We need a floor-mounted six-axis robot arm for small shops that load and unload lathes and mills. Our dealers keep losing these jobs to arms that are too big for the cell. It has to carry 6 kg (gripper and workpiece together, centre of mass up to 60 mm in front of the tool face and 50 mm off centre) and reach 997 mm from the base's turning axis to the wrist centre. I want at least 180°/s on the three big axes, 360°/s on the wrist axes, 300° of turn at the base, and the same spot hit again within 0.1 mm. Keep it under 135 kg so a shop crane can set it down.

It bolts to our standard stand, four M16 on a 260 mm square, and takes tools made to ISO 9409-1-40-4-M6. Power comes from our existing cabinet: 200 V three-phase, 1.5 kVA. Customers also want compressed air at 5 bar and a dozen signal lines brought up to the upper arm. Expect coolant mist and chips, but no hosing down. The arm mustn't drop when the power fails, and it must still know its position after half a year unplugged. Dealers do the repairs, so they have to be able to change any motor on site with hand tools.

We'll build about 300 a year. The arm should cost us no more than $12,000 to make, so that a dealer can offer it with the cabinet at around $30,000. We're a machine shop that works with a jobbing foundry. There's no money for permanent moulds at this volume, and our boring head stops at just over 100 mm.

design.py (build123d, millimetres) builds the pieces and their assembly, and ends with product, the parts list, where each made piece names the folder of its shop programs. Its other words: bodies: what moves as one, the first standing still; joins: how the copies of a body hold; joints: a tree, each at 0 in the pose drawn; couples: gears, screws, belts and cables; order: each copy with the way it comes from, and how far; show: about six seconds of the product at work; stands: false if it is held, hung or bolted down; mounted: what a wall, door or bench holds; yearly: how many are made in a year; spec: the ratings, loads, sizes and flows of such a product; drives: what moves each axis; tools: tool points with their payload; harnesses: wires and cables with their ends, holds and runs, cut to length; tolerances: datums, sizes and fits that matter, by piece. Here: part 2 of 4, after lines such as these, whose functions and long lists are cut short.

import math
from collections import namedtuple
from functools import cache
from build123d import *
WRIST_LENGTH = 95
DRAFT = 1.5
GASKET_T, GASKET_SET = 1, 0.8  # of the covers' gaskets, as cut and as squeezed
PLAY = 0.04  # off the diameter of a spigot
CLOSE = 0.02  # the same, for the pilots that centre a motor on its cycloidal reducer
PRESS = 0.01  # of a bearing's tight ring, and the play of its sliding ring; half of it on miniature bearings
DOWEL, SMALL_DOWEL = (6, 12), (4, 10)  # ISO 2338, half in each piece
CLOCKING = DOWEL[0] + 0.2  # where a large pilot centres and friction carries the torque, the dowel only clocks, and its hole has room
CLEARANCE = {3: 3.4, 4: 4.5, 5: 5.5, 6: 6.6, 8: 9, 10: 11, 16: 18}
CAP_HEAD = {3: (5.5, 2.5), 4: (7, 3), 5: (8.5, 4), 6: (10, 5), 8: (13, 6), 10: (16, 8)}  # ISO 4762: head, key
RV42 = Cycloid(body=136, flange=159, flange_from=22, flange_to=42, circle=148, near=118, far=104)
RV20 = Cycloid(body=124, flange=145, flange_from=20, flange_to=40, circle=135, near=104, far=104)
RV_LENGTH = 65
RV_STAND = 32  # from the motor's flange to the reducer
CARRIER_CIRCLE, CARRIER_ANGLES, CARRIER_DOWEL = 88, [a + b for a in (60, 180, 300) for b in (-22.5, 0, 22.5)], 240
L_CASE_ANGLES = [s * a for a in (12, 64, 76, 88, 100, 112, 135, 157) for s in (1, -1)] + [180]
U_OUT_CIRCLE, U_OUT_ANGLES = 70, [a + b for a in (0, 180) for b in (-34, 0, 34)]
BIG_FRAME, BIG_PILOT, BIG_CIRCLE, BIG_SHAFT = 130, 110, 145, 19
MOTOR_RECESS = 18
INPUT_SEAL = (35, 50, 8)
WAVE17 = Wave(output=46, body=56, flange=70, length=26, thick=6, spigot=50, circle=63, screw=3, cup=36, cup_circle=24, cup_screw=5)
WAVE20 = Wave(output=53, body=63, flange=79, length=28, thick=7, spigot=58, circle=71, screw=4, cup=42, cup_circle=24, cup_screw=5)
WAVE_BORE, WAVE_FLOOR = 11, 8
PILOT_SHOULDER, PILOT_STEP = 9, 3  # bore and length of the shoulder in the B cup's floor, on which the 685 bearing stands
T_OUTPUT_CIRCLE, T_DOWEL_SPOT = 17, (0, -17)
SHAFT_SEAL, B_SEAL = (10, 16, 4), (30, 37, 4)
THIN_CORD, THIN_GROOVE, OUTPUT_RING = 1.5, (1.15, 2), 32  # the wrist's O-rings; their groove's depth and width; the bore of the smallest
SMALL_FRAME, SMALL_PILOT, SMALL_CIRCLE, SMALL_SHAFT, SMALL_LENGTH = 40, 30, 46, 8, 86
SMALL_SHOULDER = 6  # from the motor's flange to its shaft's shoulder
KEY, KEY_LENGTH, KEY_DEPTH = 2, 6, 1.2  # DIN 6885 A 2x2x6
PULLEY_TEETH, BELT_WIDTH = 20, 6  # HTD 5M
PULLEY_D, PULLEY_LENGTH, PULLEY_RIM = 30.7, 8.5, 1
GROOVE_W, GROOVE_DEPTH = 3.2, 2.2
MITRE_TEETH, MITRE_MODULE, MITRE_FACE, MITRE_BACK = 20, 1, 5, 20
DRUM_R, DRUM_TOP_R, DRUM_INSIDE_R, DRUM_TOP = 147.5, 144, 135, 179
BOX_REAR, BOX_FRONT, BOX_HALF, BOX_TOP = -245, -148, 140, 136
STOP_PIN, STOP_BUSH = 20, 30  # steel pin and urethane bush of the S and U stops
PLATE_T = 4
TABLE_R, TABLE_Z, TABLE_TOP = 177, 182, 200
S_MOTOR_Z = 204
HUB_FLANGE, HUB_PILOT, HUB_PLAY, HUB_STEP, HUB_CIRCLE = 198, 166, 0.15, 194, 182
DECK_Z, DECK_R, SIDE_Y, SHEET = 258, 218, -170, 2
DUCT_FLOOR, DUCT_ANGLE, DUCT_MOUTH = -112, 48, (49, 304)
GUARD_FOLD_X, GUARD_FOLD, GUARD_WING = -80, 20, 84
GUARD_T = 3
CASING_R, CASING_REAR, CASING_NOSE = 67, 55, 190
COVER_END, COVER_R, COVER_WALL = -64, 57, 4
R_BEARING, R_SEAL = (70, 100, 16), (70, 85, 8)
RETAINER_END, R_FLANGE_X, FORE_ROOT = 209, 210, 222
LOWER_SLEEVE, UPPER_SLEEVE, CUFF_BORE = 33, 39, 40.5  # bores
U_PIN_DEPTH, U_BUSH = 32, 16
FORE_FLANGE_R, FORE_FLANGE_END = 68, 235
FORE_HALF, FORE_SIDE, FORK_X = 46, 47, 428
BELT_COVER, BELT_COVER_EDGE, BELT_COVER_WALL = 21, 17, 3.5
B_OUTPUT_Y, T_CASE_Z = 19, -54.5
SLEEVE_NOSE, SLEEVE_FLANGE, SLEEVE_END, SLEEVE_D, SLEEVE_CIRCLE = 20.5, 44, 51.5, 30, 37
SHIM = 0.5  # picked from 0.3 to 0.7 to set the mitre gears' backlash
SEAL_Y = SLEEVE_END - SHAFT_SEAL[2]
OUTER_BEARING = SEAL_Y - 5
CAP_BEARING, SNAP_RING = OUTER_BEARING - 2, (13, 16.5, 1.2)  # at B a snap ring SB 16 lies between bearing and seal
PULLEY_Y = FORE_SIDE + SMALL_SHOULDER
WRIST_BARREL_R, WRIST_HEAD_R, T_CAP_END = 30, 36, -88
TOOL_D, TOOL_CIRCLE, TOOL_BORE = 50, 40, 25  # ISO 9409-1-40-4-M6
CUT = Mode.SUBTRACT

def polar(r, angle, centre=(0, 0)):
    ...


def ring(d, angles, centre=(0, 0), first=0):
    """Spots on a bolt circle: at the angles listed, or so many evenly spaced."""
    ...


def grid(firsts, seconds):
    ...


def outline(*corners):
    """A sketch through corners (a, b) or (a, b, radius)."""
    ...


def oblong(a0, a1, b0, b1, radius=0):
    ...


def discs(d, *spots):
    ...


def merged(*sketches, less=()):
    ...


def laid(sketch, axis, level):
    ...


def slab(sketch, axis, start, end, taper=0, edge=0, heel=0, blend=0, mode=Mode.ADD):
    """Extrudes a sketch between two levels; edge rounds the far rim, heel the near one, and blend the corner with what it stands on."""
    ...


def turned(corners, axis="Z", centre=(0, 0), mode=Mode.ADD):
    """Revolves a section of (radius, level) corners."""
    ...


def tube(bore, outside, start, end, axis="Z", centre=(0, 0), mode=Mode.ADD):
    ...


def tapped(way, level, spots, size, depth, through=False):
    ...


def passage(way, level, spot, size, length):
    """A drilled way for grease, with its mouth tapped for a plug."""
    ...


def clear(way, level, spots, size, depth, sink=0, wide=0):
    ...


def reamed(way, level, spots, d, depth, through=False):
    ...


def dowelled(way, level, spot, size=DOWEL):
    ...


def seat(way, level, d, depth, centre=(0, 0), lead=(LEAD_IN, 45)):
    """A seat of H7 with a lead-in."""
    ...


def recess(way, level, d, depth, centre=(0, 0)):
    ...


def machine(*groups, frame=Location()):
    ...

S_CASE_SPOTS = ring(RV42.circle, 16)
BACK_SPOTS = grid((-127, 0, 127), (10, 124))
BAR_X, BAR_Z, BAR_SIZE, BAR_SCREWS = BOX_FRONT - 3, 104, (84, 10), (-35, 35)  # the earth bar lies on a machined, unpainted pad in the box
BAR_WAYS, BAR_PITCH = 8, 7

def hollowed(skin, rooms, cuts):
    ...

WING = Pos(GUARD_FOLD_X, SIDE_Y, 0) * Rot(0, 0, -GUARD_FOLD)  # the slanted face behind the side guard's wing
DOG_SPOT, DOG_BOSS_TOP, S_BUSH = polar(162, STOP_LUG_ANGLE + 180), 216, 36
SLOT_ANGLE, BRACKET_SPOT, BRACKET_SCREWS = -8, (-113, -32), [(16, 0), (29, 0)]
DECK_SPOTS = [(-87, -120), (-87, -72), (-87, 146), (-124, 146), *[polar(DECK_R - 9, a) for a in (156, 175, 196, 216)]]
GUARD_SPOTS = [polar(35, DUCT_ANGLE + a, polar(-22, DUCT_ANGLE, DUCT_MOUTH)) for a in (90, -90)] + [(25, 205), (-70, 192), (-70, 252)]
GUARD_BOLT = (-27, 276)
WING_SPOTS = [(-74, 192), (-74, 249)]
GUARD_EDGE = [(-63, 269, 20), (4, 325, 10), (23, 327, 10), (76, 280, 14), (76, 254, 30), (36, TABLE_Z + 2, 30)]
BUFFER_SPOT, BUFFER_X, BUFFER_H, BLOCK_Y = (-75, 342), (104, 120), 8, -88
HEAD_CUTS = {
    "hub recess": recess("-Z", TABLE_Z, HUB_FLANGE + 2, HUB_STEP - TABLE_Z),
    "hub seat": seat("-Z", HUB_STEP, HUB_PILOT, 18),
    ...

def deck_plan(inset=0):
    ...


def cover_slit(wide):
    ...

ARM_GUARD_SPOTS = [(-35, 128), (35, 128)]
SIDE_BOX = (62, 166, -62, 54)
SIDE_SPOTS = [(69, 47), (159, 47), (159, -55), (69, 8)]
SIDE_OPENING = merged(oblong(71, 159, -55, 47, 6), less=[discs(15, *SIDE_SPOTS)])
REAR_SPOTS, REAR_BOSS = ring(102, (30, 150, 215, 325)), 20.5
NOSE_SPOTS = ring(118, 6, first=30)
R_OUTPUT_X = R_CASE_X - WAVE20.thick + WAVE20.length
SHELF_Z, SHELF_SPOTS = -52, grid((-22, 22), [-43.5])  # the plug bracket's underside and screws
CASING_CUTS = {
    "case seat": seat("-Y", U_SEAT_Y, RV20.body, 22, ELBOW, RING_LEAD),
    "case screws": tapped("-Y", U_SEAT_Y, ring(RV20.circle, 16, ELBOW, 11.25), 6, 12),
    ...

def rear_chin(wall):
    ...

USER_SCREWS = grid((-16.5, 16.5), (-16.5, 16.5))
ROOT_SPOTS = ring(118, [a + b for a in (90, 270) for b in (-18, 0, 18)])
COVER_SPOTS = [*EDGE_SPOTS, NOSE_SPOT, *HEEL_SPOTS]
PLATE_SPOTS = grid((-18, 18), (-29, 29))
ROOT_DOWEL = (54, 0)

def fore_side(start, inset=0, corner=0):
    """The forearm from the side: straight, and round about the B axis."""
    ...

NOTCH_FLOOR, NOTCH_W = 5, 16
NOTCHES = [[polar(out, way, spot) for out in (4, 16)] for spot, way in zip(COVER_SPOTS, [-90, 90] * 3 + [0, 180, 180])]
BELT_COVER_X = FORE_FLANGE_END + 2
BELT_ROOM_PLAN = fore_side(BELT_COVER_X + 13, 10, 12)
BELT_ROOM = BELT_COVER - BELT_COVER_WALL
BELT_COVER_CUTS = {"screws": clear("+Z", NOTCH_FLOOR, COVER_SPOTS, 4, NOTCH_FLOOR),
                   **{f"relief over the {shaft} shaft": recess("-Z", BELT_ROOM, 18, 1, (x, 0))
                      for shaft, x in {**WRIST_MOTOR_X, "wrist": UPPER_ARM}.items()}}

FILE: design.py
@cache
def belt_cover_skin():
    with BuildPart() as part:
        slab(fore_side(BELT_COVER_X), "Z", 0, BELT_COVER, DRAFT)
        fillet(part.edges().group_by(Axis.Z)[-1].sort_by(Axis.X)[1:], BELT_COVER_EDGE)
        fillet(part.faces().sort_by(Axis.X)[0].edges().sort_by(Axis.Z)[1:], 4)
    return part.part


@cache
def belt_cover_rooms():
    with BuildPart() as room:
        slab(BELT_ROOM_PLAN, "Z", 0, BELT_ROOM, 2, edge=8)
        slab(BELT_ROOM_PLAN, "Z", 0, -15, 2)
    return (room.part,)


def make_belt_cover():
    with BuildPart() as part:
        add(hollowed(belt_cover_skin(), belt_cover_rooms(), BELT_COVER_CUTS))
        with BuildSketch(Plane.XY.offset(NOTCH_FLOOR)):
            for inner, outer in NOTCHES:
                SlotCenterPoint(outer, inner, NOTCH_W)
        extrude(amount=BELT_COVER, mode=CUT)
    return part.part


# ---------------------------------------------------------------- wrist housing
WRIST_NEAR, WRIST_FAR = -33, B_OUTPUT_Y + 2
B_BEARING_Y, GREASE_BOSS_Z = 21, -48
WRIST_CUTS = {
    "bearing seat": seat("-Y", WRIST_NEAR, 37 - PRESS, -WRIST_NEAR - B_BEARING_Y),  # for bearing and lip seal
    "gear room": recess("-Y", -B_BEARING_Y, 32, 32),
    "unit room": recess("+Y", WRIST_FAR + 9, 2 * WRIST_BARREL_R + 1, 9),
    "output seat": seat("+Y", WRIST_FAR, WAVE17.output, 2),
    "datum bore": seat("+Y", B_OUTPUT_Y, 12, 8),  # the seats on both sides are cut from it; a cap closes it
    "output screws": tapped("+Y", B_OUTPUT_Y, ring(WAVE17.cup_circle, 6), WAVE17.cup_screw, 8, True),
    "output dowel": reamed("+Y", B_OUTPUT_Y, [(0, WAVE17.cup_circle / 2)], SMALL_DOWEL[0], 8, True),
    "unit seat": seat("-Z", T_CASE_Z, WAVE17.spigot, 2),
    "sleeve room": recess("-Z", T_CASE_Z + 2, 46, -SLEEVE_FLANGE - T_CASE_Z - 2),
    "sleeve seat": seat("-Z", -SLEEVE_FLANGE, SLEEVE_D, 16.5),
    "nose room": recess("-Z", -27.5, 26, 7.5),
    "gear way": recess("-Z", -20, 22.6, 12),
    "sleeve screws": tapped("-Z", -SLEEVE_FLANGE, ring(SLEEVE_CIRCLE, 4, first=45), 3, 7.5),
    "unit screws": tapped("-Z", T_CASE_Z, ring(WAVE17.circle, 8, first=22.5), 3, 7.5, True),
    "T grease": passage("+X", 40, (0, GREASE_BOSS_Z), 5, 18),
    "T vent": passage("-X", -WRIST_HEAD_R - 1, (0, GREASE_BOSS_Z), 5, 15),
    "gear grease": passage("+X", WRIST_BARREL_R, (-8, 0), 5, 15),
    "gear vent": passage("-X", -WRIST_BARREL_R, (-8, 0), 5, 15),
}
WRIST_PORTS = ("T grease", "gear grease", "T vent", "gear vent")


@cache
def wrist_skin():
    with BuildPart() as part:
        turned([(0, T_CASE_Z), (WRIST_HEAD_R, T_CASE_Z), (WRIST_HEAD_R, T_CASE_Z + 7, 1), (28, T_CASE_Z + 7.5, 1.5), (26, -10), (0, -10)])
        tube(0, 2 * WRIST_BARREL_R, WRIST_NEAR, WRIST_FAR, "Y")
        for port in (WRIST_CUTS["T grease"], WRIST_CUTS["T vent"]):
            slab(discs(11, *port.spots), "X", math.copysign(24, port.level), port.level, 3)
    return part.part


def make_wrist_housing():
    return hollowed(wrist_skin(), (), WRIST_CUTS)


# ---------------------------------------------------------------- sheet metal
BEND_R = 2


def flat_piece(sketch, thickness, *cuts):
    with BuildPart() as part:
        slab(sketch, "Z", 0, thickness)
        machine(*cuts)
    return part.part


def top_cover_flat():
    """Between the head's cheeks it runs on round the S motor, with less than a finger's gap."""
    cheeks = [oblong(-80.5, 0, low, high, 4) for low, high in ((-200, -71), (71, 200))]
    return merged(deck_plan(), oblong(-80, -40, -71, 71, 1), less=[*cheeks, discs(2 * FIN_R + 20), discs(CLEARANCE[5], *DECK_SPOTS), cover_slit(3)])


def make_top_cover():
    return flat_piece(top_cover_flat(), SHEET)


def side_guard_face():
    plate = outline((GUARD_FOLD_X, TABLE_Z + 2), (GUARD_FOLD_X, DECK_Z), *GUARD_EDGE)
    return merged(plate, less=[discs(CLEARANCE[5], *GUARD_SPOTS), discs(CLEARANCE[8], GUARD_BOLT)])


def side_guard_wing():
    return merged(outline((0, TABLE_Z + 2), (0, DECK_Z), (-GUARD_WING, DECK_Z, 6), (-GUARD_WING, TABLE_Z + 2, 6)), less=[discs(6, *WING_SPOTS)])


def make_side_guard():
    setback = BEND_R * math.tan(math.radians(GUARD_FOLD / 2))
    with BuildPart() as wing:
        slab(side_guard_wing() - oblong(-setback, 9, 0, 400), "Y", 0, -SHEET)
    with BuildPart() as part:
        slab(side_guard_face() - oblong(-200, GUARD_FOLD_X + setback, 0, 400), "Y", SIDE_Y, SIDE_Y - SHEET)
        revolve(laid(oblong(SIDE_Y - SHEET, SIDE_Y, TABLE_Z + 2, DECK_Z), "X", GUARD_FOLD_X + setback), Axis((GUARD_FOLD_X + setback, SIDE_Y + BEND_R, 0), (0, 0, -1)),
                GUARD_FOLD)
        add(WING * wing.part)
    return part.part


def conduit_guard_flat():
    return outline(*[(s * c[0], *c[1:]) for s in (1, -1)
                     for c in [(20, 80, 20), (36, 56, 2), (49, 56, 2), (42, 96, 100), (42, 168, 150), (47, 198, 2), (33, 198, 2),
                               (22, 160, 16)][::s]]) - discs(CLEARANCE[5], *ARM_GUARD_SPOTS)


def make_conduit_guard():
    return flat_piece(conduit_guard_flat(), GUARD_T)


SOCKET_SPOTS = [(-63.5, 35), (-63.5, 99)]  # power, encoders, with room for their levers
SOCKET_SCREWS = grid((-51.5, 51.5), (-16, 16))  # bulkhead housing size 16 B
BASE_USER_SPOT, BASE_AIR_SPOT, BOARD_SPOT, BATTERY_SPOT = (29, 90), (26, 42), (76, 67), (104.5, 67)
BOARD_SIZE, BOARD_T, BOARD_SCREWS, SPACER = (50, 38), 1.6, grid((-20.5, 20.5), (-14.5, 14.5)), 7
BOARD_PLUGS = {"J1": (8, -12), "J2": (-8, -12), "J3": (0, 10)}
BATTERY_SCREWS = [(-31, 0), (31, 0)]
HATCH, LID, LID_SPOTS = (56, 114.5, 30, 104), (50, 121, 18, 116), grid((62, 104), (24, 110))


def around(centres, spots):
    return [(c[0] + x, c[1] + y) for c in centres for x, y in spots]


PLATE_CUTS = {
    "sockets": tapped("+Z", PLATE_T, around(SOCKET_SPOTS, SOCKET_SCREWS), 4, PLATE_T, True),
    "user socket": tapped("+Z", PLATE_T, around([BASE_USER_SPOT], USER_SCREWS), 3, PLATE_T, True),
    "air": tapped("+Z", PLATE_T, [BASE_AIR_SPOT], 10, PLATE_T, True),
    "lid": tapped("+Z", PLATE_T, LID_SPOTS, 4, PLATE_T, True),
    "bond": tapped("+Z", PLATE_T, [(3, 64)], 5, PLATE_T, True),  # left unpainted round it
}
LID_CUTS = {name: tapped("+Z", PLATE_T, around([spot], [s[::-1] for s in spots]), 3, PLATE_T, True)
            for name, spot, spots in (("board", BOARD_SPOT, BOARD_SCREWS), ("battery", BATTERY_SPOT, BATTERY_SCREWS))}


def connector_plate_flat():
    windows = [oblong(y - 43, y + 43, z - 17.5, z + 17.5, 3) for y, z in SOCKET_SPOTS]
    return merged(oblong(-BOX_HALF + 2, BOX_HALF - 2, 2, BOX_TOP - 3, 5), less=[*windows, oblong(*HATCH, 2), discs(24, BASE_USER_SPOT), discs(CLEARANCE[5], *BACK_SPOTS)])


def make_connector_plate():
    return flat_piece(connector_plate_flat(), PLATE_T, *PLATE_CUTS.values())


def battery_lid_flat():
    """It comes out with the battery and its board"""
    return oblong(*LID, 4) - discs(CLEARANCE[4], *LID_SPOTS)


def make_battery_lid():
    return flat_piece(battery_lid_flat(), PLATE_T, *LID_CUTS.values())


def make_battery_board():
    w, h = BOARD_SIZE
    return flat_piece(oblong(-w / 2, w / 2, -h / 2, h / 2) - discs(3.2, *BOARD_SCREWS), BOARD_T)


MOTOR_PLATE_T = 3
SMALL_SPOTS = ring(SMALL_CIRCLE, 2, first=135)


def motor_plate_flat():
    """Its slots let the belt be tensioned"""
    with BuildSketch() as slots:
        with Locations(*PLATE_SPOTS):
            SlotOverall(10, CLEARANCE[4])
    return merged(oblong(-30, 30, -34.5, 34.5, 4), less=[slots.sketch, discs(SMALL_PILOT + 0.3), discs(CLEARANCE[4], *ring(SMALL_CIRCLE, 4, first=45))])


def make_motor_plate():
    return flat_piece(motor_plate_flat(), MOTOR_PLATE_T)


TIE_NOTCH = (5.5, 2)  # width and depth, for a cable tie 4.8 wide


def tie_notches(ties, wide):
    """In both edges of a tongue, so that the ties can't walk off it."""
    long, deep = TIE_NOTCH
    return merged(*[oblong(x - long / 2, x + long / 2, s * (wide / 2 - deep), s * (wide / 2 + deep), 0.5) for x, s in grid(ties, (1, -1))])


SADDLE_T, SADDLE_H, SADDLE_W = 2.5, 15, 30
SADDLE_HEEL, SADDLE_RISE, SADDLE_TIES, SADDLE_END, SADDLE_SCREWS = -6, 10, (23, 33), 40, [(0, -9), (0, 9)]


def make_cable_saddle():
    t, x, heel = SADDLE_T, SADDLE_RISE, SADDLE_HEEL
    with BuildPart() as part:
        slab(outline((heel, 0), (x + t, 0, 2 * t), (x + t, SADDLE_H - t, t), (SADDLE_END, SADDLE_H - t), (SADDLE_END, SADDLE_H), (x, SADDLE_H, 2 * t), (x, t, t), (heel, t)),
             "Y", -SADDLE_W / 2, SADDLE_W / 2)
        slab(tie_notches(SADDLE_TIES, SADDLE_W), "Z", 0, SADDLE_H, mode=CUT)
        machine(clear("+Z", t, SADDLE_SCREWS, 4, t))
    return part.part


BRACKET_T, BRACKET_W, BRACKET_DROP, BRACKET_TOP = 2, 14, 20, 36
TOE_START, TOE_ANGLE, TOE_TIES, TOE_LENGTH = 8, 35, (7, 18), 24
TOE = Pos(TOE_START, 0) * Rot(0, 0, TOE_ANGLE)


def bracket_toe():
    """It turns to follow the loop round the pedestal."""
    half = BRACKET_W / 2
    mitre = half * math.tan(math.radians(TOE_ANGLE / 2))
    left, right = [(*tuple((TOE * Pos(TOE_LENGTH, y)).position)[:2], 2) for y in (half, -half)]
    plan = outline((BRACKET_T, -half), (TOE_START + mitre, -half), right, left, (TOE_START - mitre, half), (BRACKET_T, half))
    return plan - TOE * tie_notches(TOE_TIES, BRACKET_W)


def make_loop_bracket():
    """Screwed down from above, it reaches through the head's slot and holds the S loop's upper end by two ties"""
    t, low, toe = BRACKET_T, -BRACKET_DROP, BRACKET_T + 1
    with BuildPart() as part:
        section = outline((BRACKET_TOP, t), (-t, t, 2 * t), (-t, low - t, 2 * t), (toe, low - t), (toe, low), (0, low, t), (0, 0, t), (BRACKET_TOP, 0))
        slab(section, "Y", -BRACKET_W / 2, BRACKET_W / 2)
        slab(bracket_toe(), "Z", low - t, low)
        machine(clear("+Z", t, BRACKET_SCREWS, 5, t))
    return part.part


SHELF_T, SHELF_LENGTH, SHELF_W = 1.5, 58, 20


def plug_bracket_foot():
    return merged(oblong(SHELF_Z + 3.5, -38, -27, 27, 2), less=[discs(WAVE20.flange + 5), discs(CLEARANCE[4], *[spot[::-1] for spot in SHELF_SPOTS])])


def make_plug_bracket():
    """A shelf under the rear cover, for the plug pairs where the wrist harness parts from the main one"""
    t, low = SHELF_T, SHELF_Z
    with BuildPart() as part:
        slab(plug_bracket_foot(), "Z", 0, t)
        slab(outline((low + 6, 0), (low, 0, 2 * t), (low, SHELF_LENGTH), (low + t, SHELF_LENGTH), (low + t, t, t), (low + 6, t)), "Y", -SHELF_W / 2, SHELF_W / 2)
    return part.part


def gear_shim_flat():
    return merged(discs(43), less=[discs(SLEEVE_D + 0.4), discs(CLEARANCE[3], *WRIST_CUTS["sleeve screws"].spots)])


def make_gear_shim():
    return flat_piece(gear_shim_flat(), SHIM)


CARRIER_RING_T = 2.5


def carrier_ring_flat():
    """Spreads the pull of the L carrier's nine screws over the aluminium"""
    return merged(discs(CARRIER_CIRCLE + 20), less=[discs(CARRIER_CIRCLE - 20), discs(CLEARANCE[10], *ring(CARRIER_CIRCLE, CARRIER_ANGLES))])


def make_carrier_ring():
    return flat_piece(carrier_ring_flat(), CARRIER_RING_T)


# ---------------------------------------------------------------- gaskets of the covers
def belt_cover_gasket_flat():
    return merged(fore_side(BELT_COVER_X, corner=4), less=[BELT_ROOM_PLAN, discs(CLEARANCE[4], *COVER_SPOTS)])


def make_belt_cover_gasket():
    return flat_piece(belt_cover_gasket_flat(), GASKET_T)


def rear_cover_gasket_flat():
    opening = merged(discs(2 * (COVER_R - COVER_WALL)), rear_chin(COVER_WALL), less=[discs(REAR_BOSS, *REAR_SPOTS)])
    return merged(discs(2 * COVER_R), rear_chin(0), less=[opening, discs(CLEARANCE[4], *REAR_SPOTS)])


def make_rear_cover_gasket():
    return flat_piece(rear_cover_gasket_flat(), GASKET_T)


def side_cover_gasket_flat():
    return merged(oblong(*SIDE_BOX, 9), less=[SIDE_OPENING, discs(CLEARANCE[4], *SIDE_SPOTS)])


def make_side_cover_gasket():
    return flat_piece(side_cover_gasket_flat(), GASKET_T)


DUCT_GROMMET_T, DUCT_SLEEVE_H = 12, SADDLE_H + LOWER_SLEEVE / 2 + 0.5  # thickness; the sleeve's middle over the duct's floor


def duct_grommet_flat():
    """Oversize for the head's cored duct, which squeezes its slit shut round the sleeve"""
    plan = oblong(-26.8, 26.8, -0.8, DUCT_FLOOR - SIDE_Y)
    return merged(plan, less=[discs(LOWER_SLEEVE + 1.5, (0, DUCT_SLEEVE_H)), oblong(-0.5, 0.5, DUCT_SLEEVE_H, 60)])


def make_duct_grommet():
    return flat_piece(duct_grommet_flat(), DUCT_GROMMET_T)


# ---------------------------------------------------------------- turned pieces
# outside and inside run along z as level, diameter, level, diameter
Round = namedtuple("Round", "outside inside edge cuts")


def stepped(run, edge, inside=False, open_ends=(True, True)):
    """The (radius, level) corners of a run of steps, with a chamfer on each outer edge."""
    levels, radii, s = run[::2], [d / 2 for d in run[1::2]], -1 if inside else 1
    corners = []
    for k, r in enumerate(radii):
        drops = [s * (r - radii[j]) if 0 <= j < len(radii) else 2 * edge * open_ends[j > 0] for j in (k - 1, k + 1)]
        first, last = [min(edge, drop / 2) if drop > 0.1 else 0 for drop in drops]
        corners += [(r - s * first, levels[k])] * bool(first) + [(r, levels[k] + first), (r, levels[k + 1] - last)] + [(r - s * last, levels[k + 1])] * bool(last)
    return corners


def profiles(piece):
    inside = piece.inside and stepped(piece.inside, piece.edge, True, (piece.inside[0] == piece.outside[0], piece.inside[-1] == piece.outside[-1]))
    return stepped(piece.outside, piece.edge), inside


def lathed(piece):
    for corners, mode in zip(profiles(piece), (Mode.ADD, CUT)):
        if corners:
            turned([(0, corners[0][1]), *corners, (0, corners[-1][1])], mode=mode)
    machine(*piece.cuts.values())


def round_piece(piece):
    with BuildPart() as part:
        lathed(piece)
    return part.part


VENT_ANGLE, S_BOSS = 116, 170  # the vent's plug comes out between the S motor's flange and the head's cheek
S_VENT_WAY = passage("+X", S_BOSS / 2, (0, 4 - RV_STAND), 6, 66)  # from the gear's room to the vent beside the S motor
S_MOTOR_BASE = Round(
    (-RV_STAND - 5, S_BOSS, TABLE_Z - S_MOTOR_Z, HUB_FLANGE, HUB_STEP - S_MOTOR_Z, HUB_PILOT - HUB_PLAY, 0),
    (-RV_STAND - 5, RV42.near, -RV_STAND, 42, -MOTOR_RECESS - INPUT_SEAL[2], INPUT_SEAL[1], -MOTOR_RECESS, BIG_PILOT, 0), 0.8,
    {"carrier screws": clear("+Z", -MOTOR_RECESS, ring(CARRIER_CIRCLE, CARRIER_ANGLES), 10, RV_STAND - MOTOR_RECESS),
     "carrier dowel": dowelled("-Z", -RV_STAND, polar(CARRIER_CIRCLE / 2, CARRIER_DOWEL), (CLOCKING, DOWEL[1])),
     "head dowel": reamed("-Z", TABLE_Z - S_MOTOR_Z, HEAD_CUTS["hub dowel"].spots, CLOCKING, HUB_STEP - TABLE_Z, True),
     "motor screws": tapped("+Z", 0, ring(BIG_CIRCLE, 4, first=45), 8, 15),
     "vent": passage("+Z", 0, polar(77, VENT_ANGLE), 6, RV_STAND - 4),
     "head screws": clear("-Z", TABLE_Z - S_MOTOR_Z, HEAD_CUTS["hub screws"].spots, 6, HUB_STEP - TABLE_Z, sink=6)})
R_HUB = 6  # the R generator's hub is so much longer, to leave the adapter a floor for blind threads
ADAPTER_T, MOTOR_RING = SMALL_SHOULDER + R_HUB + 1.5, 34
R_ADAPTER = Round((0, WAVE20.flange, ADAPTER_T), (0, SMALL_PILOT, ADAPTER_T - 2, WAVE20.spigot, ADAPTER_T), 0.4,
                  {"unit screws": clear("+Z", ADAPTER_T, CASING_CUTS["unit screws"].spots, 4, ADAPTER_T),
                   "motor screws": tapped("-Z", 0, SMALL_SPOTS, 4, 7.6),  # they end short of the grease room
                   "grease": tapped("-Z", 0, [(0, 25), (0, -25)], 5, 7)._replace(drilled=ADAPTER_T - 2)})
R_BEARING_X, R_WAIST = CASING_NOSE - 2 - R_BEARING[2], 38
R_SHAFT_END = R_FLANGE_X + 3
R_CLIP_X, R_CLIP_FLAT, R_WINDOW, WINDOW_EDGE = 140, 17, (126, 158, 14), 1  # the wrist wires are clipped on a flat, and enter the bore by a chamfered window
R_SHAFT = Round((R_OUTPUT_X - 2, WAVE_BORE - PLAY, R_OUTPUT_X, R_WAIST, R_BEARING_X - 8, 78, R_BEARING_X, R_BEARING[0] + PRESS, R_FLANGE_X - 0.5, 66 - PLAY,
                 R_SHAFT_END), (122, 20, R_SHAFT_END), 0.5,
                {"output screws": tapped("-Z", R_OUTPUT_X, ring(WAVE20.cup_circle, 6), 5, 10), "flange screws": tapped("+Z", R_SHAFT_END, ring(48, 6), 6, 12),
                 "output dowel": dowelled("-Z", R_OUTPUT_X, (0, WAVE20.cup_circle / 2), SMALL_DOWEL), "flange dowel": dowelled("+Z", R_SHAFT_END, (0, 24))})
R_RETAINER = Round((CASING_NOSE - 1, R_BEARING[1] - PLAY, CASING_NOSE, 136, RETAINER_END - 6, 133, RETAINER_END),
                    (CASING_NOSE - 1, 92, CASING_NOSE + 1, 76, RETAINER_END - R_SEAL[2], R_SEAL[1], RETAINER_END), 0.5,
                    {"screws": clear("+Z", RETAINER_END, NOSE_SPOTS, 5, RETAINER_END - CASING_NOSE, sink=13)})
R_BEARING_PORT = passage("-X", -FORE_FLANGE_R, (0, CASING_NOSE + 6), 5, 31)
R_MARK_TURN, R_MARK_HOLE = Rot(0, 0, -17), tapped("-X", -FORE_FLANGE_R, [(0, CASING_NOSE + 9)], 4, 6)
R_FLANGE = Round((R_FLANGE_X, 2 * FORE_FLANGE_R, FORE_ROOT, 80 - PLAY, FORE_ROOT + 3.5), (R_FLANGE_X, 66, R_SHAFT_END, 26, FORE_ROOT + 3.5), 0.6,
                 {"shaft screws": clear("+Z", FORE_ROOT + 3.5, R_SHAFT.cuts["flange screws"].spots, 6, FORE_ROOT + 3.5 - R_SHAFT_END, sink=6.5),
                  "root screws": tapped("+Z", FORE_ROOT, ROOT_SPOTS, 6, FORE_ROOT - R_FLANGE_X, True),
                  "shaft dowel": reamed("+Z", FORE_ROOT + 3.5, R_SHAFT.cuts["flange dowel"].spots, DOWEL[0], FORE_ROOT + 3.5 - R_SHAFT_END, True),
                  "root dowel": dowelled("+Z", FORE_ROOT, ROOT_DOWEL)})
B_CAP_Y = B_OUTPUT_Y + WAVE17.length
WAVE17_SPOTS = WRIST_CUTS["unit screws"].spots
# The miniature bearings are tight in their housings only; the shafts slide through them, and the inner rings are clamped end to end.
SEAT_688, JOURNAL = 16 - PRESS / 2, SMALL_SHAFT - PRESS / 2
B_RELIEF = (23, WAVE17.spigot, B_CAP_Y, B_CAP_Y + 2)  # over the flexspline's rim and the generator: bore, outside, from, to
SNAP_Y = CAP_BEARING + 5
SNAP_GROOVE = (SNAP_RING[1], SNAP_Y, SNAP_Y + SNAP_RING[2] + 0.1)  # across, from, to
B_CAP = Round((CAP_BEARING - 1, 22, B_CAP_Y, WAVE17.flange - PLAY, B_CAP_Y + 4, 56, SLEEVE_END), (CAP_BEARING - 1, 13, CAP_BEARING, SEAT_688, SLEEVE_END), 0.3,
              {"screws": clear("+Z", B_CAP_Y + 4, WAVE17_SPOTS, 3, 4), "grease": tapped("+Z", SLEEVE_END, ring(44, 2), 5, SLEEVE_END - B_RELIEF[3], True)})
GEAR_SLEEVE = Round((SLEEVE_NOSE, 25 - PRESS, 28.5, SLEEVE_D - 0.02, SLEEVE_FLANGE + SHIM, 43, SLEEVE_FLANGE + 4, 24, SLEEVE_END),
                    (SLEEVE_NOSE, SEAT_688, SLEEVE_NOSE + 5, 13, OUTER_BEARING, SEAT_688, SLEEVE_END), 0.3,
                    {"screws": clear("+Z", SLEEVE_FLANGE + 4, WRIST_CUTS["sleeve screws"].spots, 3, 4),
                     "jacking threads": tapped("+Z", SLEEVE_FLANGE + 4, ring(SLEEVE_CIRCLE, 2), 3, 4, True)})
MITRE_FLOOR, SHAFT_END, B_HUB_Y = 12.5, PULLEY_Y + PULLEY_LENGTH - 0.3, CAP_BEARING - 8
BEARING_SPACER = Round((SLEEVE_NOSE + 5, 10, OUTER_BEARING), (SLEEVE_NOSE + 5, SMALL_SHAFT + 0.1, OUTER_BEARING), 0.15, {})  # keeps the end screw's pull off the balls
PULLEY_END = (SHAFT_SEAL[0], PULLEY_Y, SMALL_SHAFT - 0.02, SHAFT_END)
END_TAP = tapped("+Z", SHAFT_END, [(0, 0)], 3, 8)
MITRE_SHAFT = Round((MITRE_FLOOR + 0.3, JOURNAL, SEAL_Y, *PULLEY_END), (), 0.3, {"outer": END_TAP, "inner": tapped("-Z", MITRE_FLOOR + 0.3, [(0, 0)], 3, 8)})
B_SHAFT = Round((B_OUTPUT_Y + PILOT_STEP, 5 - PRESS / 2, B_OUTPUT_Y + WAVE_FLOOR + 0.5, 6.5, B_HUB_Y, JOURNAL, SNAP_Y, *PULLEY_END), (), 0.3, {"outer": END_TAP})
MITRE_KEYS, B_KEYS = (16.6, 57), (B_HUB_Y + 3.6, 57)
T_FLANGE_Z, T_OUTPUT_Z = T_CASE_Z - WAVE17.thick, T_CASE_Z - WAVE17.length
T_CAP = Round((T_CAP_END, 2 * WRIST_HEAD_R, T_FLANGE_Z), (T_CAP_END, TOOL_D + 1, T_OUTPUT_Z + 3, WAVE17.body, T_FLANGE_Z), 0.8,
              {"screws": clear("-Z", T_CAP_END, WAVE17_SPOTS, 3, T_FLANGE_Z - T_CAP_END, sink=10)})
TOOL_FLANGE = Round((-WRIST_LENGTH, TOOL_D, T_OUTPUT_Z, WAVE_BORE - PLAY, T_OUTPUT_Z + 2), (-WRIST_LENGTH, TOOL_BORE, T_OUTPUT_Z - 4), 0.5,
                    {"tool screws": tapped("-Z", -WRIST_LENGTH, ring(TOOL_CIRCLE, 4, first=45), 6, WRIST_LENGTH + T_OUTPUT_Z, True),
                     "pin": reamed("-Z", -WRIST_LENGTH, [(TOOL_CIRCLE / 2, 0)], 6, 7),
                     "output screws": clear("-Z", T_OUTPUT_Z - 4, ring(T_OUTPUT_CIRCLE, 6), 4, 4),
                     "output dowel": dowelled("+Z", T_OUTPUT_Z, T_DOWEL_SPOT, (SMALL_DOWEL[0] + 0.1, SMALL_DOWEL[1]))})
# The S dog springs back from the drive's peak torque. After a crash at full speed it is bent, and a new one is dropped in from above.
STOP_DOG = Round((TABLE_Z - S_BUSH, STOP_PIN - CLOSE, DOG_BOSS_TOP, 26, DOG_BOSS_TOP + 3), (), 1, {"end": tapped("-Z", TABLE_Z - S_BUSH, [(0, 0)], 6, 12)})
U_STOP_PIN = Round((-U_PIN_DEPTH, STOP_PIN - CLOSE, U_BUSH, 22, U_BUSH + 2), (-U_PIN_DEPTH, 10.5, U_BUSH + 2), 0.5, {})
PULLEY = Round((0, 34, PULLEY_RIM, PULLEY_D, PULLEY_LENGTH), (0, SMALL_SHAFT, PULLEY_LENGTH), 0.3, {})
KEY_TOP = SMALL_SHAFT / 2 + 1


def make_s_motor_base():
    with BuildPart() as part:
        lathed(S_MOTOR_BASE)
        machine(S_VENT_WAY, frame=Rot(0, 0, VENT_ANGLE))
    return part.part


def make_stop_dog():
    return round_piece(STOP_DOG)


def make_u_stop_pin():
    return round_piece(U_STOP_PIN)


def face_groove(bore, level, way):
    """For a thin O-ring, in the face at that level; way is 1 or -1, into the metal."""
    tube(bore, bore + 2 * THIN_GROOVE[1], level, level + way * THIN_GROOVE[0], mode=CUT)


def make_r_motor_adapter():
    with BuildPart() as part:
        lathed(R_ADAPTER)
        face_groove(MOTOR_RING, 0, 1)
    return part.part


R_CLIP_POST = 12  # lifts the clip to the radius of the harness's coil
R_CLIP_HOLE = tapped("-X", -R_CLIP_FLAT, [(0, R_CLIP_X + 10)], 4, 9, True)

def make_r_shaft():
    start, end, wide = R_WINDOW
    with BuildPart() as part:
        lathed(R_SHAFT)
        window = oblong(-wide / 2, wide / 2, start, end, 6)
        slab(window, "X", 5, R_WAIST, mode=CUT)
        slab(oblong(-R_WAIST, R_WAIST, start - 2, end + 2), "X", R_CLIP_FLAT, R_WAIST, mode=CUT)
        slab(window, "X", R_CLIP_FLAT - WINDOW_EDGE, R_CLIP_FLAT, -45, mode=CUT)
        slab(oblong(-R_WAIST, R_WAIST, R_CLIP_X - 7, R_CLIP_X + 16), "X", -R_CLIP_FLAT, -R_WAIST, mode=CUT)
        machine(R_CLIP_HOLE)
    return part.part


def make_r_bearing_retainer():
    with BuildPart() as part:
        lathed(R_RETAINER)
        machine(R_BEARING_PORT)
        machine(R_MARK_HOLE, frame=R_MARK_TURN)
    return part.part


def make_r_flange():
    return round_piece(R_FLANGE)


def make_b_bearing_cap():
    with BuildPart() as part:
        lathed(B_CAP)
        tube(*B_RELIEF, mode=CUT)
        tube(0, *SNAP_GROOVE, mode=CUT)
    return part.part


def make_gear_sleeve():
    return round_piece(GEAR_SLEEVE)


def make_bearing_spacer():
    return round_piece(BEARING_SPACER)


def key_outline(level):
    with BuildSketch() as sketch:
        with Locations((0, level)):
            SlotOverall(KEY_LENGTH, KEY, rotation=90)
    return sketch.sketch


def keyed_shaft(piece, keys):
    with BuildPart() as part:
        lathed(piece)
        for level in keys:
            slab(key_outline(level), "X", SMALL_SHAFT / 2 - KEY_DEPTH, SMALL_SHAFT, mode=CUT)
    return part.part


def make_mitre_shaft():
    return keyed_shaft(MITRE_SHAFT, MITRE_KEYS)


def make_b_shaft():
    return keyed_shaft(B_SHAFT, B_KEYS)


def make_t_cap():
    return round_piece(T_CAP)


def make_tool_flange():
    return round_piece(TOOL_FLANGE)


def keyway(start, end):
    slab(oblong(0, KEY_TOP, -KEY / 2, KEY / 2), "Z", start, end, mode=CUT)


def make_pulley():
    with BuildPart() as part:
        lathed(PULLEY)
        keyway(0, PULLEY_LENGTH)
        with BuildSketch(Plane.XY.offset(PULLEY_RIM)):
            with PolarLocations(PULLEY_D / 2 - GROOVE_DEPTH + GROOVE_W, PULLEY_TEETH):
                SlotOverall(2 * GROOVE_W, GROOVE_W)
        extrude(amount=PULLEY_LENGTH, mode=CUT)
    return part.part


# ---------------------------------------------------------------- bought: cycloidal reducers, insides
# z = 0 is the end toward the motor, and the unit lies below it. Teeth, pins and lobes are left off, and cranks and discs stand still in the carrier
CRANKS, POSTS = ring(60, 3), ring(68, 3, first=60)
RV_CORE, RV_RACE, RV_BEARINGS, RV_DISCS = 104, 115, (-21, -57), (-33, -41.5)
RING_CORD, GROOVE = 2, (1.6, 2.7)  # O-ring; its groove's depth and width
CASE_RING_Z = {RV42: -48, RV20: -14}
FACE_RING = {RV42: (56, -GROOVE[0] / 2), RV20: (30, GROOVE[0] / 2 - RV_LENGTH)}  # bore and level of the ring inside the carrier's screws


def rv_case(size, holes):
    with BuildPart() as part:
        lathed(Round((6 - RV_LENGTH, size.body - CLOSE, -size.flange_to, size.flange, -size.flange_from, size.body - CLOSE, -6),
                     (6 - RV_LENGTH, RV_RACE, -45, 108, -21, RV_RACE, -6), 0.5, {"holes": holes}))
        tube(size.body - 2 * GROOVE[0], size.body + 1, CASE_RING_Z[size] - GROOVE[1] / 2, CASE_RING_Z[size] + GROOVE[1] / 2, mode=CUT)
    return part.part


def rv_carrier(size, *holes):
    with BuildPart() as part:
        turned([(0, 0), (size.near / 2 - 0.5, 0), ((size.near - CLOSE) / 2, -0.5), ((size.near - CLOSE) / 2, -5.5), (RV_CORE / 2, -5.8), (RV_CORE / 2, -24), (0, -24)])
        turned([(0, -42.5), (RV_CORE / 2, -42.5), (RV_CORE / 2, -58), ((RV_CORE - CLOSE) / 2, -59), ((RV_CORE - CLOSE) / 2, 0.5 - RV_LENGTH),
                (RV_CORE / 2 - 0.5, -RV_LENGTH), (0, -RV_LENGTH)])
        slab(discs(22, *POSTS), "Z", -24, -42.5)
        slab(discs(42, *CRANKS), "Z", -9, -17, mode=CUT)
        slab(discs(12, *CRANKS), "Z", -5, -46, mode=CUT)
        slab(discs(24), "Z", 0, -RV_LENGTH, mode=CUT)
        bore, level = FACE_RING[size]
        tube(bore, bore + 2 * GROOVE[1], level - GROOVE[0] / 2, level + GROOVE[0] / 2, mode=CUT)
        machine(*holes)
    return part.part


def rv_disc():
    return flat_piece(merged(discs(106), less=[discs(24), discs(20, *CRANKS), discs(25, *POSTS)]), 8)


def rv_crank():
    return round_piece(Round((-46, 12, -41.5, 20, -25, 12, -16, 40, -10, 12, -5), (), 0.3, {}))


def input_gear():
    with BuildPart() as part:
        lathed(Round((-58, 19, -40, 22, -30, INPUT_SEAL[0], -8), (-58, 11, -44, 6.6, -28, BIG_SHAFT, -8), 0.5, {}))
        slab(oblong(0, 12.3, -3, 3), "Z", -28, -8, mode=CUT)
    return part.part


S_CASE_HOLES = clear("+Z", -RV42.flange_from, S_CASE_SPOTS, 6, 20)
L_CASE_HOLES = tapped("-Z", -RV42.flange_to, ring(RV42.circle, L_CASE_ANGLES, first=-90), 6, 20, True)
U_CASE_HOLES = clear("-Z", -RV20.flange_to, ring(RV20.circle, 16, first=11.25), 6, 20)
CARRIER_HOLES = tapped("+Z", 0, ring(CARRIER_CIRCLE, CARRIER_ANGLES), 10, 19, True)
CARRIER_PIN = reamed("+Z", 0, ring(CARRIER_CIRCLE, [CARRIER_DOWEL]), DOWEL[0], DOWEL[1] / 2, True)
U_CARRIER_HOLES = tapped("-Z", -RV_LENGTH, ring(U_OUT_CIRCLE, U_OUT_ANGLES), 10, 17, True)

# ---------------------------------------------------------------- bought: servo motors, insides
# z = 0 is the flange's face; the body lies above it and the shaft below.
BIG_FLANGE, BRAKE_LENGTH, BODY_R, FIN_R, CAP_D, CAP_LENGTH = 12, 32, 60, 67, 76, 43
BIG_HOLES = clear("+Z", BIG_FLANGE, ring(BIG_CIRCLE, 4, first=45), 8, BIG_FLANGE)
BIG_END_TAP = tapped("-Z", -28, [(0, 0)], 6, 14, True)
BIG_SOCKETS = [(84, 18, 24), (84, 18, 43.5)]  # power and brake, encoder; both face -y


def finned(start, end):
    fins = [Rot(0, 0, side + a) * oblong(BODY_R - 2, FIN_R, -1.5, 1.5) for side, a in grid((0, 90, 180, 270), range(-32, 33, 8))]
    slab(merged(discs(2 * BODY_R), *fins), "Z", start, end)


def big_stator(length):
    with BuildPart() as part:
        slab(oblong(-BIG_FRAME / 2, BIG_FRAME / 2, -BIG_FRAME / 2, BIG_FRAME / 2) & discs(163), "Z", 0, BIG_FLANGE)
        tube(0, BIG_PILOT - CLOSE, -5, 0)
        finned(BIG_FLANGE, length - BRAKE_LENGTH)
        slab(oblong(44, 98, 18, 40, 3), "Z", 13, 52)
        tube(0, 25, -5, BIG_FLANGE, mode=CUT)
        tube(0, 69, BIG_FLANGE, length, mode=CUT)
        machine(BIG_HOLES)
    return part.part


def big_rotor(length):
    with BuildPart() as part:
        lathed(Round((-28, BIG_SHAFT - 0.02, -7, 24.9, BIG_FLANGE + 2, 68, length - BRAKE_LENGTH - 2, 19.9, length + 12), (), 0.5, {"end": BIG_END_TAP}))
        slab(oblong(6, 12, -3, 3), "Z", -27, -9)
    return part.part


def big_brake():
    with BuildPart() as part:
        finned(-BRAKE_LENGTH, 0)
        tube(0, 20, -BRAKE_LENGTH, 0, mode=CUT)
    return part.part


def big_encoder():
    with BuildPart() as part:
        turned([(10, 0), (CAP_D / 2 + 6, 0), (CAP_D / 2 + 6, 5), (CAP_D / 2, 5), (CAP_D / 2 - 1, CAP_LENGTH, 5), (0, CAP_LENGTH), (0, 14), (10, 14)])
    return part.part


SMALL_BRAKE, MOTOR_SEAL_Z = (42, 66), 1.5
SMALL_HOLES = tapped("-Z", 0, SMALL_SPOTS, 4, 8, True)
SMALL_EARS = clear("+Z", 5.5, ring(SMALL_CIRCLE, 2, first=45), 4, 5.5)  # plain holes in the other two corners, which are fluted for the key
SMALL_TIP = SHAFT_END - FORE_SIDE
SMALL_END_TAP = tapped("-Z", -SMALL_TIP, [(0, 0)], 3, 9, True)
SMALL_SOCKETS = [(25, 1, 34), (25, 1, 76)]  # power and brake, encoder; both face +y


def small_block(start, end, bore, socket=None):
    slab(oblong(-SMALL_FRAME / 2, SMALL_FRAME / 2, -SMALL_FRAME / 2, SMALL_FRAME / 2, 3), "Z", start, end)
    tube(0, bore, start, min(end, SMALL_LENGTH - 10), mode=CUT)
    slab(merged(*[Rot(0, 0, a) * oblong(12.4, 25, 12.4, 25, 3.8) for a in (0, 180)]), "Z", SMALL_EARS.level, SMALL_LENGTH, mode=CUT)
    if socket:
        slab(oblong(18, 30, socket[1] - 8, socket[1]), "Z", socket[2] - 7, socket[2] + 7)


def small_stator():
    with BuildPart() as part:
        small_block(0, SMALL_BRAKE[0], 10.1, SMALL_SOCKETS[0])
        tube(10.1, SMALL_PILOT - 0.03, -2.5, 0)
        tube(0, 21, 8, SMALL_BRAKE[0], mode=CUT)
        tube(0, SHAFT_SEAL[1], -2.5, MOTOR_SEAL_Z, mode=CUT)
        machine(SMALL_HOLES, SMALL_EARS)
    return part.part


def small_rotor():
    with BuildPart() as part:
        lathed(Round((-SMALL_TIP, SMALL_SHAFT - 0.02, -SMALL_SHOULDER, 10, 9, 20.4, SMALL_BRAKE[0] - 1, 8, SMALL_LENGTH - 12), (), 0.3, {"end": SMALL_END_TAP}))
        slab(key_outline(-10), "X", 3, KEY_TOP - 0.2)
    return part.part


def small_tail(start, end, socket=None):
    with BuildPart() as part:
        small_block(start, end, 8.1, socket)
    return part.part


# ---------------------------------------------------------------- bought: short-cup strain wave units with sealed crossed-roller bearing
# z = 0 is the output's face. The generator is drawn round and the splines without teeth
def wave_case(size, spigot=True):
    with BuildPart() as part:
        top = (size.spigot - 0.03, size.length + 1.5) if spigot else ()
        outside = (4, size.body - 0.03, size.length - size.thick, size.flange - 0.1, size.length, *top)
        holes = clear("+Z", size.length, ring(size.circle, 8, first=22.5), size.screw, size.thick)
        lathed(Round(outside, (4, size.output + 0.06, 18.5, size.output - 1.9, outside[-1]), 0.3, {"holes": holes}))
        face_groove(size.spigot + 2, size.length, -1)
    return part.part


def cup_holes(size):
    return clear("+Z", WAVE_FLOOR, ring(size.cup_circle, 6), size.cup_screw, WAVE_FLOOR)


def cup_pin(spot):
    return reamed("-Z", 0, [spot], SMALL_DOWEL[0], SMALL_DOWEL[1] / 2, True)


CUP_PIN, T_CUP_PIN = cup_pin((0, -WAVE17.cup_circle / 2)), cup_pin(T_DOWEL_SPOT)
T_OUTPUT_HOLES = tapped("-Z", 0, ring(T_OUTPUT_CIRCLE, 6), 4, 9.5, True)


def wave_cup(size, floor, *holes):
    lathed(Round((0, size.output - 0.03, 18, size.output - 2, size.length), (*floor, size.cup, 17, size.output - 4, size.length), 0.3, dict(enumerate(holes))))


def wave_output(size, *shoulder):
    """R and B: bolted from inside the cup. At B the floor's bore has a shoulder for the pilot bearing."""
    with BuildPart() as part:
        wave_cup(size, (0, *shoulder, WAVE_BORE - PRESS / 2, WAVE_FLOOR), cup_holes(size), CUP_PIN)
        face_groove(OUTPUT_RING, 0, 1)
    return part.part


def closed_output(size):
    """T: a closed floor with blind threads, so that the tool flange comes off from outside."""
    with BuildPart() as part:
        wave_cup(size, (12,), T_OUTPUT_HOLES, T_CUP_PIN, recess("-Z", 0, WAVE_BORE, 2.5))
    return part.part


def dished_generator(size):
    """B: the cap's bearing reaches into it."""
    hub, seat = B_HUB_Y - B_OUTPUT_Y, CAP_BEARING - B_OUTPUT_Y
    with BuildPart() as part:
        lathed(Round((hub, 13, hub + 1.5, 32, size.length - 7, size.output - 4.1, size.length - 0.5), (hub, JOURNAL - 0.015, seat, 24, size.length - 0.5), 0.3, {}))
        tube(10.4, 24, seat - 2.5, seat, mode=CUT)
        keyway(hub, seat)
    return part.part


def long_generator(size):
    """R: its hub reaches into the motor's adapter, and the shaft's end screw is sunk."""
    start, end = size.length - 7, size.length + 1.5 + R_HUB
    with BuildPart() as part:
        lathed(Round((start, size.output - 4.1, size.length - 0.5, 18, end), (start, 12, start + R_HUB, SMALL_SHAFT, end), 0.3, {}))
        keyway(start, end)
    return part.part


def wave_generator(size):
    with BuildPart() as part:
        lathed(Round((size.length - 7, size.output - 4.1, size.length - 0.5, 10.4, size.length + 1.5), (size.length - 7, SMALL_SHAFT, size.length + 1.5), 0.3, {}))
        keyway(size.length - 7, size.length + 1.5)
    return part.part


# ---------------------------------------------------------------- bought: small parts
def mitre_gear():
    """Straight mitre gear; its cone's tip is the origin"""
    cone = MITRE_TEETH * MITRE_MODULE / math.sqrt(2)
    flank = [(-1.6, 0.88), (-0.8, 0.88), (0, 0.72), (0.5, 0.52), (1, 0.26)]  # height over the pitch cone, half thickness

    def place(height, share):
        return share * (cone + height) / math.sqrt(2), share * (cone - height) / math.sqrt(2)

    def section(share):
        corners = [(h, s * w) for s in (1, -1) for h, w in flank[::s]]
        return Face(Wire.make_polygon([(place(h, share)[0], w * share, place(h, share)[1]) for h, w in corners]))

    toe = 1 - MITRE_FACE / cone
    with BuildPart() as tooth:
        loft([section(toe + 0.01), section(0.99)], ruled=True)
    with BuildPart() as part:
        turned([(SMALL_SHAFT / 2, MITRE_FLOOR), (5.3, MITRE_FLOOR), (5.3, place(-1.25, toe)[1]), place(-1.25, toe), place(-1.25, 1), (8, 12.5), (8, MITRE_BACK),
                (5.2, MITRE_BACK), (5.2, SLEEVE_NOSE), (SMALL_SHAFT / 2, SLEEVE_NOSE)])
        with PolarLocations(0, MITRE_TEETH):
            add(tooth.part)
        keyway(MITRE_FLOOR, SLEEVE_NOSE)
    return part.part


def belt(span):
    """The belt's back alone; its teeth lie in the pulleys' grooves"""
    with BuildPart() as part:
        with BuildSketch():
            with Locations((-span / 2, 0)):
                SlotCenterToCenter(span, PULLEY_D + 3.4)
                SlotCenterToCenter(span, PULLEY_D + 0.04, mode=CUT)
        extrude(amount=BELT_WIDTH)
    return part.part


def bush(bore, outside, width, edge=0.3):
    return round_piece(Round((0, outside, width), (0, bore, width), edge, {}))


def bearing(bore, outside, width):
    """Two plain rings; the balls count with the outer one"""
    split = bore + 0.32 * (outside - bore)
    return bush(bore, split, width, 0.2), bush(split + 0.1, outside, width, 0.2)


def floating_bearing(bore, outside, width):
    """Only its balls locate the outer ring. They are drawn as one bead on it that runs in the inner ring's raceway"""
    inner, outer = bearing(bore, outside, width)
    pitch, ball = (bore + outside) / 2, width / 2
    return inner - up(width / 2) * o_ring(pitch - ball - 0.1, ball + 0.1), outer + up(width / 2) * o_ring(pitch - ball, ball)


def lip_seal(shaft, outside, width):
    """Its open side, toward the grease, is at z = 0."""
    r, big, wall, back = shaft / 2, outside / 2 + 0.1, (outside - shaft) / 7.5, 0.75 * width
    lip = r - 0.15 * wall
    with BuildPart() as part:
        turned([(big - wall / 4, 0), (big, wall / 4), (big, width), (r + wall / 2, width), (lip, 0.3 * width), (lip, 0.2 * width), (r + wall, width / 8),
                (r + 1.25 * wall, back), (big - wall, back), (big - wall, 0)])
    return part.part


def gap_seal():
    """Glued to the drum's rim, its lip runs on the head's underside, outside the harness's slot. Both faces are milled; drawn as squeezed"""
    top = TABLE_Z - DRUM_TOP
    with BuildPart() as part:
        turned([(136.5, 0), (143.5, 0), (143.5, 1), (140, 1), (143.5, top), (142, top), (138.5, 1), (136.5, 1)])
    return part.part


def o_ring(bore, cord=RING_CORD):
    with BuildPart() as part:
        with BuildSketch(Plane.XZ):
            with Locations(((bore + cord) / 2, 0)):
                Circle(cord / 2)
        revolve(axis=Axis.Z)
    return part.part


def snap_ring():
    bore, outside, thick = SNAP_RING
    return flat_piece(merged(discs(outside), less=[discs(bore), oblong(0, outside, -2, 2)]), thick)


def dowel(d, length):
    return round_piece(Round((0, d, length), (), 0.4, {}))


def parallel_key():
    with BuildPart() as part:
        slab(key_outline(0), "X", SMALL_SHAFT / 2 - KEY_DEPTH, SMALL_SHAFT / 2 - KEY_DEPTH + KEY)
    return part.part


def hexagon(across):
    return outline(*ring(across / math.cos(math.pi / 6), 6))


@cache
def screw(standard, size, length):
    r, tip = size / 2, min(0.12 * size, 0.6)
    shank = [(0, -length), (r - tip, -length), (r, tip - length), (r, 0)]
    with BuildPart() as part:
        if standard == "ISO4762":
            head, key = CAP_HEAD[size]
            turned([*shank, (head / 2, 0), (head / 2, 0.9 * size), (0.45 * head, size), (0, size)])
            slab(hexagon(key), "Z", 0.45 * size, size, mode=CUT)
        elif standard == "ISO7380":
            turned([*shank, (0.95 * size, 0), (0.95 * size, 0.1 * size), (0.4 * size, 0.55 * size), (0, 0.55 * size)])
            slab(hexagon(0.62 * size), "Z", 0.15 * size, size, mode=CUT)
        elif standard == "ISO4026":
            turned([*shank, (0, 0)])
            slab(hexagon(r), "Z", -0.39 * size, 0, mode=CUT)
        else:
            turned([*shank, (0, 0)])
            slab(hexagon(1.5 * size), "Z", 0, 0.625 * size)
    return part.part


def buffer():
    with BuildPart() as part:
        turned([(0, -7), (3, -7), (3, 0), (9, 0), (8, BUFFER_H, 2), (0, BUFFER_H)])
    return part.part


CLIP_TAB = 2
Clip = namedtuple("Clip", "bore wall width reach screw")
LARGE_CLIP, MEDIUM_CLIP, SMALL_CLIP = Clip(18, 2, 12, 18, 5), Clip(15, 2, 12, 16, 5), Clip(8, 2, 8, 10, 4)


def p_clip(size):
    """The screw is on z; the bundle runs along x."""
    centre = (size.reach, size.bore / 2 + size.wall)
    with BuildPart() as part:
        slab(oblong(-size.width / 2, size.width / 2, -size.screw - 1, size.reach) - discs(CLEARANCE[size.screw]), "Z", 0, CLIP_TAB)
        tube(0, size.bore + 2 * size.wall - 0.1, -size.width / 2, size.width / 2, "X", centre)
        tube(0, size.bore, -size.width, size.width, "X", centre, CUT)
    return part.part


MOUNT_H, MOUNT_TIE = 5, 7.5


def tie_mount():
    """Its threaded bush is on z; the tie passes under the bridge, and the bundle runs along x."""
    with BuildPart() as part:
        slab(oblong(-4, MOUNT_TIE + 4.5, -4, 4, 1) - discs(4), "Z", 0, MOUNT_H)
        slab(oblong(MOUNT_TIE - 2.5, MOUNT_TIE + 2.5, -5, 5), "Z", 0, MOUNT_H - 2, mode=CUT)
    return part.part


def earth_bar():
    """The wires go in from +y, each under a screw of its own."""
    long, side = BAR_SIZE
    ways = [(k - (BAR_WAYS - 1) / 2) * BAR_PITCH for k in range(BAR_WAYS)]
    with BuildPart() as part:
        slab(oblong(-long / 2, long / 2, -side / 2, side / 2) - discs(CLEARANCE[5], *grid(BAR_SCREWS, [0])), "Z", 0, side)
        slab(discs(5.5, *grid(ways, [0])), "Z", side, side + 3)
        slab(discs(4, *grid(ways, [side / 2])), "Y", -side, side, mode=CUT)
    return part.part


PE_TERMINAL = (35, 0, -20)  # the mouth of the insert's earth terminal; its contact makes first and breaks last, and bonds the housing


def bulkhead_socket():
    with BuildPart() as part:
        slab(oblong(-56.5, 56.5, -21.5, 21.5, 4) - discs(CLEARANCE[4], *SOCKET_SCREWS), "Z", 0, 6)
        slab(oblong(-46, 46, -21, 21, 5), "Z", 6, 29)
        slab(oblong(-40, 40, -16, 16, 3), "Z", 18, 29, mode=CUT)
        slab(oblong(-40, 40, -17, 17, 3), "Z", -12, 0)
        x, y, z = PE_TERMINAL
        slab(oblong(x - 4, x + 4, y - 4, y + 4, 1) - discs(4, (x, y)), "Z", z, -12)
        slab(discs(6, (y, z + 4)), "X", x + 4, x + 6.5)
        for side in (Rot(0, 0, 0), Rot(0, 0, 180)):  # two locking levers on their pivots, drawn shut
            slab(side * (oblong(18, 58, -28.5, 28.5, 4) - oblong(0, 55.5, -23, 23)), "Z", 17, 29)
            slab(side * oblong(22, 28, -24, 24), "Z", 12, 17.5)
    return part.part


USER_FLANGE, AIR_STEM, AIR_PORT = 4, 11, (16.662, 1.337)  # G 3/8


def user_socket():
    with BuildPart() as part:
        slab(oblong(-20.5, 20.5, -20.5, 20.5, 4) - discs(CLEARANCE[3], *USER_SCREWS), "Z", 0, USER_FLANGE)
        turned([(0, -8), (11.5, -8), (11.5, 3), (15, 3), (15, 17), (0, 17)])
    return part.part


def socket_cap():
    with BuildPart() as part:
        turned([(0, 17), (15, 17), (15, 6), (18.5, 6), (18.5, 23, 7), (4, 23), (3, 26, 1), (0, 26)])
    return part.part


def air_fitting():
    with BuildPart() as part:
        slab(hexagon(22), "Z", 0, 8)
        tube(0, 20, 8, 14)
        tube(0, 10, -AIR_STEM, 0)
        turned([(0, -AIR_STEM), (2, -AIR_STEM), (2, 3), (AIR_PORT[0] / 2, 3), (AIR_PORT[0] / 2, 14), (0, 14)], mode=CUT)
    return part.part


def nut(size, across, high):
    return flat_piece(hexagon(across) - discs(size), high)


def square_nut(size, across, high):
    """One flat lies against the clip's loop, so it needs no spanner."""
    return flat_piece(oblong(-across / 2, across / 2, -across / 2, across / 2) - discs(size), high)
